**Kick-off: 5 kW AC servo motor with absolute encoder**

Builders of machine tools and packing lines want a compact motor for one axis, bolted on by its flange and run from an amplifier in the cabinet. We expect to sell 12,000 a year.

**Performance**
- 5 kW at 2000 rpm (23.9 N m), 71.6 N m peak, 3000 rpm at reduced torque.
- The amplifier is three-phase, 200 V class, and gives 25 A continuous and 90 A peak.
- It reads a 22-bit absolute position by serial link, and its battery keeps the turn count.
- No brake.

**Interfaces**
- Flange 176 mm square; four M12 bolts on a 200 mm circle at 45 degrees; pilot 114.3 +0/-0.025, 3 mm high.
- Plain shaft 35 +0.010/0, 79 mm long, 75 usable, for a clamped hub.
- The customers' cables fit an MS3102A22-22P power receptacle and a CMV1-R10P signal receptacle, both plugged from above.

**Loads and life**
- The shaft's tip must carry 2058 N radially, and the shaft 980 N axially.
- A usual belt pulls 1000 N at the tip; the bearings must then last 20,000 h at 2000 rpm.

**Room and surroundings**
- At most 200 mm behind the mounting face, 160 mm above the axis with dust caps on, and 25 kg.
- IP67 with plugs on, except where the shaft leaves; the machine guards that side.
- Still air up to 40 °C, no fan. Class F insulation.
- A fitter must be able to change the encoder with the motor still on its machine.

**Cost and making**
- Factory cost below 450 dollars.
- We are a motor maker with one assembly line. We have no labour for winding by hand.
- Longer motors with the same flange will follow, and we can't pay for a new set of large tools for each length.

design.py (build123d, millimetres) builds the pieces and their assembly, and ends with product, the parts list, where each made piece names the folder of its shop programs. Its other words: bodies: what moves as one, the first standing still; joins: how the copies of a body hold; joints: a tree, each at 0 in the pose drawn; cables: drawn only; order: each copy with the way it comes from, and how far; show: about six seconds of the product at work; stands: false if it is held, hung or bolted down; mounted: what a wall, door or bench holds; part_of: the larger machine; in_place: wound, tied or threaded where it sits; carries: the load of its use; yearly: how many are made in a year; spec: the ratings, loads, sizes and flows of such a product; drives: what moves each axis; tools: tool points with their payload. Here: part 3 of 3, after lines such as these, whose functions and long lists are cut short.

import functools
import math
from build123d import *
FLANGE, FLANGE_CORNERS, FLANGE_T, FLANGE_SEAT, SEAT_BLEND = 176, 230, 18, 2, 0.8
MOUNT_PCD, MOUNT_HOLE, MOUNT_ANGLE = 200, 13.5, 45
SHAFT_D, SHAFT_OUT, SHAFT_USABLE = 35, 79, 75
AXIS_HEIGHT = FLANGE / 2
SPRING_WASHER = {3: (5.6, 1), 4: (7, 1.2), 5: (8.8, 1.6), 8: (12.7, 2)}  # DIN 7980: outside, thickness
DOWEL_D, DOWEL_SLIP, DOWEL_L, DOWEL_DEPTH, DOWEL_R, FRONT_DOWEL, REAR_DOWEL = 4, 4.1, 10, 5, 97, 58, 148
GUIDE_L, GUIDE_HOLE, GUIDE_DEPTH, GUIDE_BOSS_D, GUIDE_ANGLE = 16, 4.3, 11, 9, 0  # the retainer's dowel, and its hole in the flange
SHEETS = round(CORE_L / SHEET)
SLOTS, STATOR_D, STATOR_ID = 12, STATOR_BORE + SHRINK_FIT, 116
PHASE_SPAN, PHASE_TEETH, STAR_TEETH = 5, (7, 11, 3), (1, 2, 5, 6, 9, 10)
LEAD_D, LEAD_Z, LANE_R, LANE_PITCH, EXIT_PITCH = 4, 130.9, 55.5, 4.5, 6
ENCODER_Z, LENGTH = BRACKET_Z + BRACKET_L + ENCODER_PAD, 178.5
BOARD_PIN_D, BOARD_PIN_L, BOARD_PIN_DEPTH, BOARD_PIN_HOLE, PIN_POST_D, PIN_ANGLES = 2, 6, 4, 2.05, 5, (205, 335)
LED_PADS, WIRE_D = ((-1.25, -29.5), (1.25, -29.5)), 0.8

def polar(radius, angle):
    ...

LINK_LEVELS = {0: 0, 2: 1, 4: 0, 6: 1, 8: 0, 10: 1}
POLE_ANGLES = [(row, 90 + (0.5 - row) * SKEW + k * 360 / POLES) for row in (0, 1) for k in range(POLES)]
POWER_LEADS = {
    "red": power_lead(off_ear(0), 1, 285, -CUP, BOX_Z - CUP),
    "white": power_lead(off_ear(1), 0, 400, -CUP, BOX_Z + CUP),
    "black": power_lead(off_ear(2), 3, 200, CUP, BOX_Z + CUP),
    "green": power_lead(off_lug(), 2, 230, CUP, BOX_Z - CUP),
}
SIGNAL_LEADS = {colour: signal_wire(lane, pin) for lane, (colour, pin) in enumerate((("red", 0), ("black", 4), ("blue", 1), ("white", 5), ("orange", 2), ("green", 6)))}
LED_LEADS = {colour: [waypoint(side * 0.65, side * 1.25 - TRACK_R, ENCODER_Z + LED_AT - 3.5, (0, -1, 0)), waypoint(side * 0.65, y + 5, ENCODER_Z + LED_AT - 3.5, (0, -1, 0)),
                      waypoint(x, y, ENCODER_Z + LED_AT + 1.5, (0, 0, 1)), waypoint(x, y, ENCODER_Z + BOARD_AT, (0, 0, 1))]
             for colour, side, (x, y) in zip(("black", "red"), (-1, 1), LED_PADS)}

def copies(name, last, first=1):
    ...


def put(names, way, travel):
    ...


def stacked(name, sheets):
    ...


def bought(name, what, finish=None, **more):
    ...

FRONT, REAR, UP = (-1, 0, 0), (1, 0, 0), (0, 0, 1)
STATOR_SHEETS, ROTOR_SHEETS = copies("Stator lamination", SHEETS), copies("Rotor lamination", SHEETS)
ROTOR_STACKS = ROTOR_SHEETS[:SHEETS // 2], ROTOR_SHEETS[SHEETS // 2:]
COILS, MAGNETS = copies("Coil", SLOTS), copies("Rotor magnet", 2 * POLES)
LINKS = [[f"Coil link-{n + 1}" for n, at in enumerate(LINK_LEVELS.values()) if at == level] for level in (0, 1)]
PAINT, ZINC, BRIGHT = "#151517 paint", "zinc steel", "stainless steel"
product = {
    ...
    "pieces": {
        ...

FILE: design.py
        **bought("Dowel", f"ISO2338 {DOWEL_D}x{DOWEL_L}"),
        **bought("Retainer dowel", f"ISO2338 {DOWEL_D}x{GUIDE_L}"),
        **bought("Board dowel", f"ISO2338 {BOARD_PIN_D}x{BOARD_PIN_L}"),
        **bought("Flange screw", "ISO4762 M8x25", ZINC),
        **bought("Bracket screw", "ISO4762 M8x45", ZINC),
        **bought("Retainer screw", "ISO4762 M4x20", ZINC),
        **bought("Box screw", "ISO4762 M5x16", ZINC),
        **bought("Power screw", "ISO4762 M3x10", ZINC),
        **bought("Base screw", "ISO4762 M4x16", BRIGHT),
        **bought("Earth screw", "ISO4762 M4x8", ZINC),
        **bought("Cover screw", "ISO7045 M3x14", "nickel"),
        **bought("Board screw", "ISO7045 M2.5x6", "nickel"),
        **bought("Signal screw", "TAPPING 2.2x6.5", "nickel"),
        **bought("Cover washer", "ISO7089 M3", "nickel"),
        **{f"Spring washer M{size}": {"bought": f"spring lock washer DIN 7980 M{size}", "finish": ZINC, "material": "spring steel"} for size in SPRING_WASHER},
        **bought("Earth lug", "ring terminal 5.5-S4", "tin", material="copper", grams=1.3),
        **bought("Power receptacle", "receptacle MS3102A22-22P, 4 pins, 46 A 500 V", "#3a3a3c paint", material="aluminium", grams=52),
        **bought("Signal receptacle", "receptacle CMV1-R10P, 10 pins, 3 A", "nickel", material="zinc", grams=11),
        **bought("Board socket", "header JST SM06B-GHS-TB", "#efe8d4 plastic", material="PA6", grams=0.2),
        **bought("Harness plug", "plug JST GHR-06V-S", "white plastic", material="PBT", grams=0.1),
        **bought("Code disc", "glass code disc 44 x 12 x 1, nonius tracks of 1024, 1023 and 992 lines", "clear", material="glass", grams=3.5),
        **bought("Fixed grating", "glass reticle 5 x 5 x 0.5", "clear", material="glass", grams=0.05),
        **bought("Photodiode array", "photodiode array with amplifiers for three nonius tracks, field 2 x 3, optoQFN 5 x 5", "black plastic", material="epoxy", grams=0.1),
        **bought("LED", "point-source LED with collimating lens for encoders, TO-46, 850 nm, 4 mm beam, 1.5 V 20 mA", "nickel", material="steel", grams=0.4),
        **bought("Counter magnet", "MAGNET 6x2.5"),  # magnetised across its diameter
    },
    "bodies": {
        "stator": ["Frame-1"],
        "rotor": ["Shaft-1", *copies("Balance ring", 2), *ROTOR_SHEETS, *MAGNETS, "Magnet band-1", "Front bearing inner-1", "Rear bearing inner-1", "Circlip-1", "Rotor circlip-1", "Coupling hub-1",
                  "Coupling slider-1", "Encoder spindle-1", *copies("Spindle bearing inner", 2), "Inner spacer-1", "Disc hub-1", "Code disc-1", "Counter magnet-1"],
    },
    "joins": [
        # The strip comes coated with bonding varnish: the stator's stack and the rotor's two are each pressed to length and baked into a block
        *[[sheet, after, "glue"] for stack in (STATOR_SHEETS, *ROTOR_STACKS) for sheet, after in zip(stack, stack[1:])],
        # The frame is shrunk onto the stator, and keeps the joints of its segments shut; the rotor's stacks are pressed on and keyed
        *[[sheet, "Frame-1", "press"] for sheet in STATOR_SHEETS],
        *[[sheet, "Shaft-1", "press"] for sheet in ROTOR_SHEETS],
        *[[ring, "Shaft-1", "press"] for ring in (*copies("Balance ring", 2), "Front bearing inner-1", "Rear bearing inner-1", "Coupling hub-1")],
        # Varnish bonds core, winding, liners, insulators, ring, bars and guide wherever they touch; one face of each is listed
        *[[coil, f"End insulator-{k + 1 + end * SLOTS}", "linked"] for k, coil in enumerate(COILS) for end in (0, 1)],
        *[[f"End insulator-{k + 1 + end * SLOTS}", STATOR_SHEETS[-end], "glue"] for k in range(SLOTS) for end in (0, 1)],
        *[[f"Slot liner-{2 * k + side}", coil, "glue"] for k, coil in enumerate(COILS) for side in (1, 2)],
        *[["Connection ring-1", f"End insulator-{SLOTS + k + 1}", "glue"] for k in range(SLOTS)],
        ["Lead guide-1", "Connection ring-1", "glue"],
        # The coils' stripped ends are soft-soldered into the bars' eyes with an iron and rosin-cored solder, which fills each eye
        *[["Star bar-1", COILS[k], "solder"] for k in STAR_TEETH],
        *[[f"Phase bar-{n + 1}", COILS[(k + step) % SLOTS], "solder"] for n, k in enumerate(PHASE_TEETH) for step in (0, PHASE_SPAN)],
        *[[f"Coil link-{n + 1}", COILS[k + step], "solder"] for n, k in enumerate(LINK_LEVELS) for step in (0, 1)],
        # Each magnet is bonded along its whole stack, and the band is wound over all of them and cured; one seat of each is listed
        *[[magnet, ROTOR_SHEETS[SHEETS // 4 + row * SHEETS // 2], "glue"] for magnet, (row, _) in zip(MAGNETS, POLE_ANGLES)],
        ["Magnet band-1", MAGNETS[0], "tie"],
        *[[dowel, "Frame-1", "press"] for dowel in copies("Dowel", 2)],
        ["Retainer dowel-1", "Bearing retainer-1", "press"],
        *[[dowel, "Encoder base-1", "press"] for dowel in copies("Board dowel", 2)],
        *[[f"Spindle bearing inner-{k}", "Encoder spindle-1", "press"] for k in (1, 2)],
        ["Spindle bearing outer-1", "Encoder base-1", "glue"],
        ["Disc hub-1", "Encoder spindle-1", "press"],
        ["Code disc-1", "Disc hub-1", "glue"],
        ["Counter magnet-1", "Encoder spindle-1", "glue"],
        ["LED-1", "Encoder base-1", "glue"],
        ["Photodiode array-1", "Encoder board-1", "solder"],
        ["Fixed grating-1", "Photodiode array-1", "glue"],
        ["Board socket-1", "Encoder board-1", "solder"],
        ["Harness plug-1", "Board socket-1", "press"],  # it latches
        ["Power cap-1", "Power receptacle-1", "press"],
        ["Signal cap-1", "Signal receptacle-1", "press"],
        ["Hot label-1", "Frame-1", "glue"],
        ["Rating plate-1", "Frame-1", "glue"],
        ["Knock label-1", "Encoder cover-1", "glue"],
    ],
    "joints": [{"name": "shaft", "type": "hinge", "on": "stator", "moves": "rotor", "at": [0, 0, AXIS_HEIGHT], "axis": list(REAR)}],
    "drives": [{"joint": "shaft", "by": ["Coil-1", "Rotor magnet-1"], "rated": 23.9, "peak": 71.6, "speed": 3000 * 6, "brake": False}],
    "tools": [{"on": "Shaft-1", "at": [-SHAFT_OUT, 0, AXIS_HEIGHT], "payload_kg": 210}],
    # Motor rail: three phases from the amplifier, 200 V class, 22 A rated and 79 A peak, on pins A, B and C of the power receptacle (46 A each).
    #   Red (U), white (V) and black (W) leads of 5.5 mm2 reach the phase bars; each bar feeds two pairs of coils, which meet on the star bar.
    #   The leads are soldered to the bars' ears and gripped by the lead guide. Breaker, overcurrent and overload protection are those of the amplifier.
    # Earth: pin D, green lead of 5.5 mm2, crimped into the lug on the rear bracket. Bare joint faces and screws in bare threads carry it on
    #   to frame, flange, encoder base, box and the power receptacle's shell.
    # Encoder rail: 5 V, 0.1 A from the amplifier, and 3.6 V from its battery; six wires (5 V, common, serial pair, battery, shield) from the
    #   signal receptacle to the board's plug. The board feeds the LED with 20 mA by two wires. The battery keeps only the turn counter alive,
    #   with about 10 microamps, and is blocked while the 5 V is on.
    # There is no brake or fan. The stop button acts on the amplifier's safe torque off, in its cabinet.
    "cables": [
        *[{"d": LEAD_D, "finish": f"{colour} plastic", "through": points} for colour, points in POWER_LEADS.items()],
        *[{"d": WIRE_D, "finish": f"{colour} plastic", "through": points} for colour, points in (*SIGNAL_LEADS.items(), *LED_LEADS.items())],
    ],
    "order": [
        {"group": "wound stator", "steps": [
            stacked("core", STATOR_SHEETS),
            {"put": ["@core"]},
            put(copies("Slot liner", 2 * SLOTS), REAR, 80),
            put(copies("End insulator", SLOTS), FRONT, 15),
            put(copies("End insulator", 2 * SLOTS, SLOTS + 1), REAR, 15),
            {"put": COILS, "in_place": "wound"},  # with the core opened out on its hinges; it is then rolled shut round a mandrel; the weld in its seam's notch is not drawn
            put("Connection ring-1", REAR, 15),
            put(["Star bar-1", *LINKS[0]], REAR, 15),
            put("Separator-1", REAR, 15),
            put(["Phase bar-1", *LINKS[1]], REAR, 15),
            *[put(name, REAR, 15) for name in ("Separator-2", "Phase bar-2", "Separator-3", "Phase bar-3", "Lead guide-1")],
        ]},
        {"put": ["Frame-1"]},
        # The frame is at 150 C, and so 0.25 wider than the core; a jig clocks the notches to the dowel's seat. The fit stretches the frame's two
        #   spigot seats, which are then trued to the core's bore; the frame's program cuts them to size beforehand
        put("@wound stator", REAR, 110),
        put("Dowel-1", FRONT, 15),
        put("Dowel-2", REAR, 15),
        {"group": "rotor and flange", "steps": [
            stacked("front stack", ROTOR_STACKS[0]),
            stacked("rear stack", ROTOR_STACKS[1]),
            {"put": ["Shaft-1"]},
            *[put(name, REAR, 110) for name in ("Balance ring-1", "@front stack", "@rear stack", "Balance ring-2", "Rotor circlip-1")],
            *[put(magnet, (0, *(round(v, 4) for v in polar(1, angle))), 15) for magnet, (_, angle) in zip(MAGNETS, POLE_ANGLES)],
            {"put": ["Magnet band-1"], "in_place": "wound"},
            put(["Rear bearing inner-1", "Rear bearing outer-1"], REAR, 25),
            put("Coupling hub-1", REAR, 15),
            {"group": "retainer", "steps": [{"put": ["Bearing retainer-1"]}, put("Retainer dowel-1", FRONT, 20)]},
            put("@retainer", FRONT, 115),
            put(["Front bearing inner-1", "Front bearing outer-1"], FRONT, 110),
            put("Circlip-1", FRONT, 95),
            {"group": "flange", "steps": [{"put": ["Front flange-1"]}, put("Flange O-ring-1", REAR, 10)]},
            put("@flange", FRONT, 115),  # a gripper holds the retainer's rim until its dowel has entered, 10 before the flange seats
            put(copies("Spring washer M4", 5, 2), FRONT, 15),
            put(copies("Retainer screw", 4), FRONT, 35),  # set in sealant, which closes their holes; it is not drawn
        ]},
        put("@rotor and flange", FRONT, 130),
        put(copies("Spring washer M8", 4), FRONT, 15),
        put(copies("Flange screw", 4), FRONT, 40),
        {"group": "bracket", "steps": [
            {"put": ["Rear bracket-1"]},
            put("Bracket O-ring-1", FRONT, 10),
            *[put(name, FRONT, 40) for name in ("Wave washer-1", "Earth lug-1", "Spring washer M4-1", "Earth screw-1")],
        ]},
        put("@bracket", REAR, 40),
        put(copies("Spring washer M8", 8, 5), REAR, 10),
        put(copies("Bracket screw", 4), REAR, 50),
        *[put(names, UP, 45) for names in ("Box gasket-1", "Connector box-1", copies("Spring washer M5", 4), copies("Box screw", 4), "Power gasket-1", "Power receptacle-1",
                                           copies("Spring washer M3", 8, 5), copies("Power screw", 4))],
        put("Coupling slider-1", REAR, 15),
        {"group": "encoder", "steps": [
            {"put": ["Encoder base-1"]},
            put(["Spindle bearing inner-1", "Spindle bearing outer-1"], REAR, 25),
            put("Encoder spindle-1", FRONT, 30),  # a sleeve backs the inner ring from behind
            *[put(name, REAR, 25) for name in ("Inner spacer-1", "Bearing spacer-1", "Spindle spring-1")],
            put(["Spindle bearing inner-2", "Spindle bearing outer-2"], REAR, 25),  # pressed by its inner ring, with the spindle on an anvil, as is the hub
            *[put(name, REAR, 25) for name in ("LED-1", "Disc hub-1")],
            put("Code disc-1", REAR, 25),  # turned under a camera and pushed true within 2 microns before its adhesive is cured by light
            *[put(names, REAR, 25) for names in ("Counter magnet-1", copies("Board dowel", 2))],
            {"group": "board", "steps": [{"put": ["Encoder board-1"]}, put("Photodiode array-1", FRONT, 5), put("Fixed grating-1", FRONT, 5), put("Board socket-1", REAR, 8)]},
            put("@board", REAR, 10),
            put(copies("Board screw", 3), REAR, 12),  # locked with varnish; it is not drawn
            put("Base O-ring-1", FRONT, 10),
            put("Cover O-ring-1", REAR, 35),  # with silicone grease, so that the cover comes off by hand
            # The harness, soldered to its receptacle, goes plug first through the cover's bore
            {"group": "cover", "steps": [{"put": ["Encoder cover-1"]}, *[put(names, UP, 20) for names in ("Signal gasket-1", "Signal receptacle-1", copies("Signal screw", 4))]]},
            put("Harness plug-1", UP, 8),
            *[put(names, REAR, 35) for names in ("@cover", copies("Cover washer", 4), copies("Spring washer M3", 4), copies("Cover screw", 4))],
        ]},
        # Its spindle is first turned in line with the slider; the spigot centres before the tang meets its slot. The encoder then stores its angle
        #   to the rotor's poles, and its errors against a reference encoder
        put("@encoder", REAR, 15),
        put(copies("Spring washer M4", 9, 6), REAR, 35),
        put(copies("Base screw", 4), REAR, 50),
        put(["Power cap-1", "Signal cap-1"], UP, 20),
        put("Hot label-1", (0, -1, 0), 5),
        put("Rating plate-1", (0, 1, 0), 5),
        put("Knock label-1", REAR, 5),
    ],
    "show": [{"move": {"shaft": 90}, "seconds": 1}, {"move": {"shaft": -90}, "seconds": 1}, {"move": {"shaft": 1080}, "seconds": 3, "steady": True}, {"move": {"shaft": 720}, "seconds": 1}],
    "stands": False,
    "mounted": ["Front flange-1"],
    "part_of": "servo axis of a machine",
    "carries": [{"on": ["Shaft-1"], "newtons": 2058}],
    "spec": {
        "size": [SHAFT_OUT + LENGTH, FLANGE, None],
        "grams": 20000,
        "mates": [["Front flange-1", f"PCD {MOUNT_PCD}"]],
        "loads": [{"on": "Shaft-1", "newtons": 2058, "way": [0, 0, -1], "at": [-SHAFT_OUT, 0, AXIS_HEIGHT]}, {"on": "Shaft-1", "newtons": 980, "way": list(REAR)}, {"joint": "shaft", "newton_metres": 71.6}],
        "volts": 200,  # three phases from the amplifier, not the mains
        "watts": 5000,
        "ip": 67,  # with both plugs on, and except where the shaft leaves
    },
}
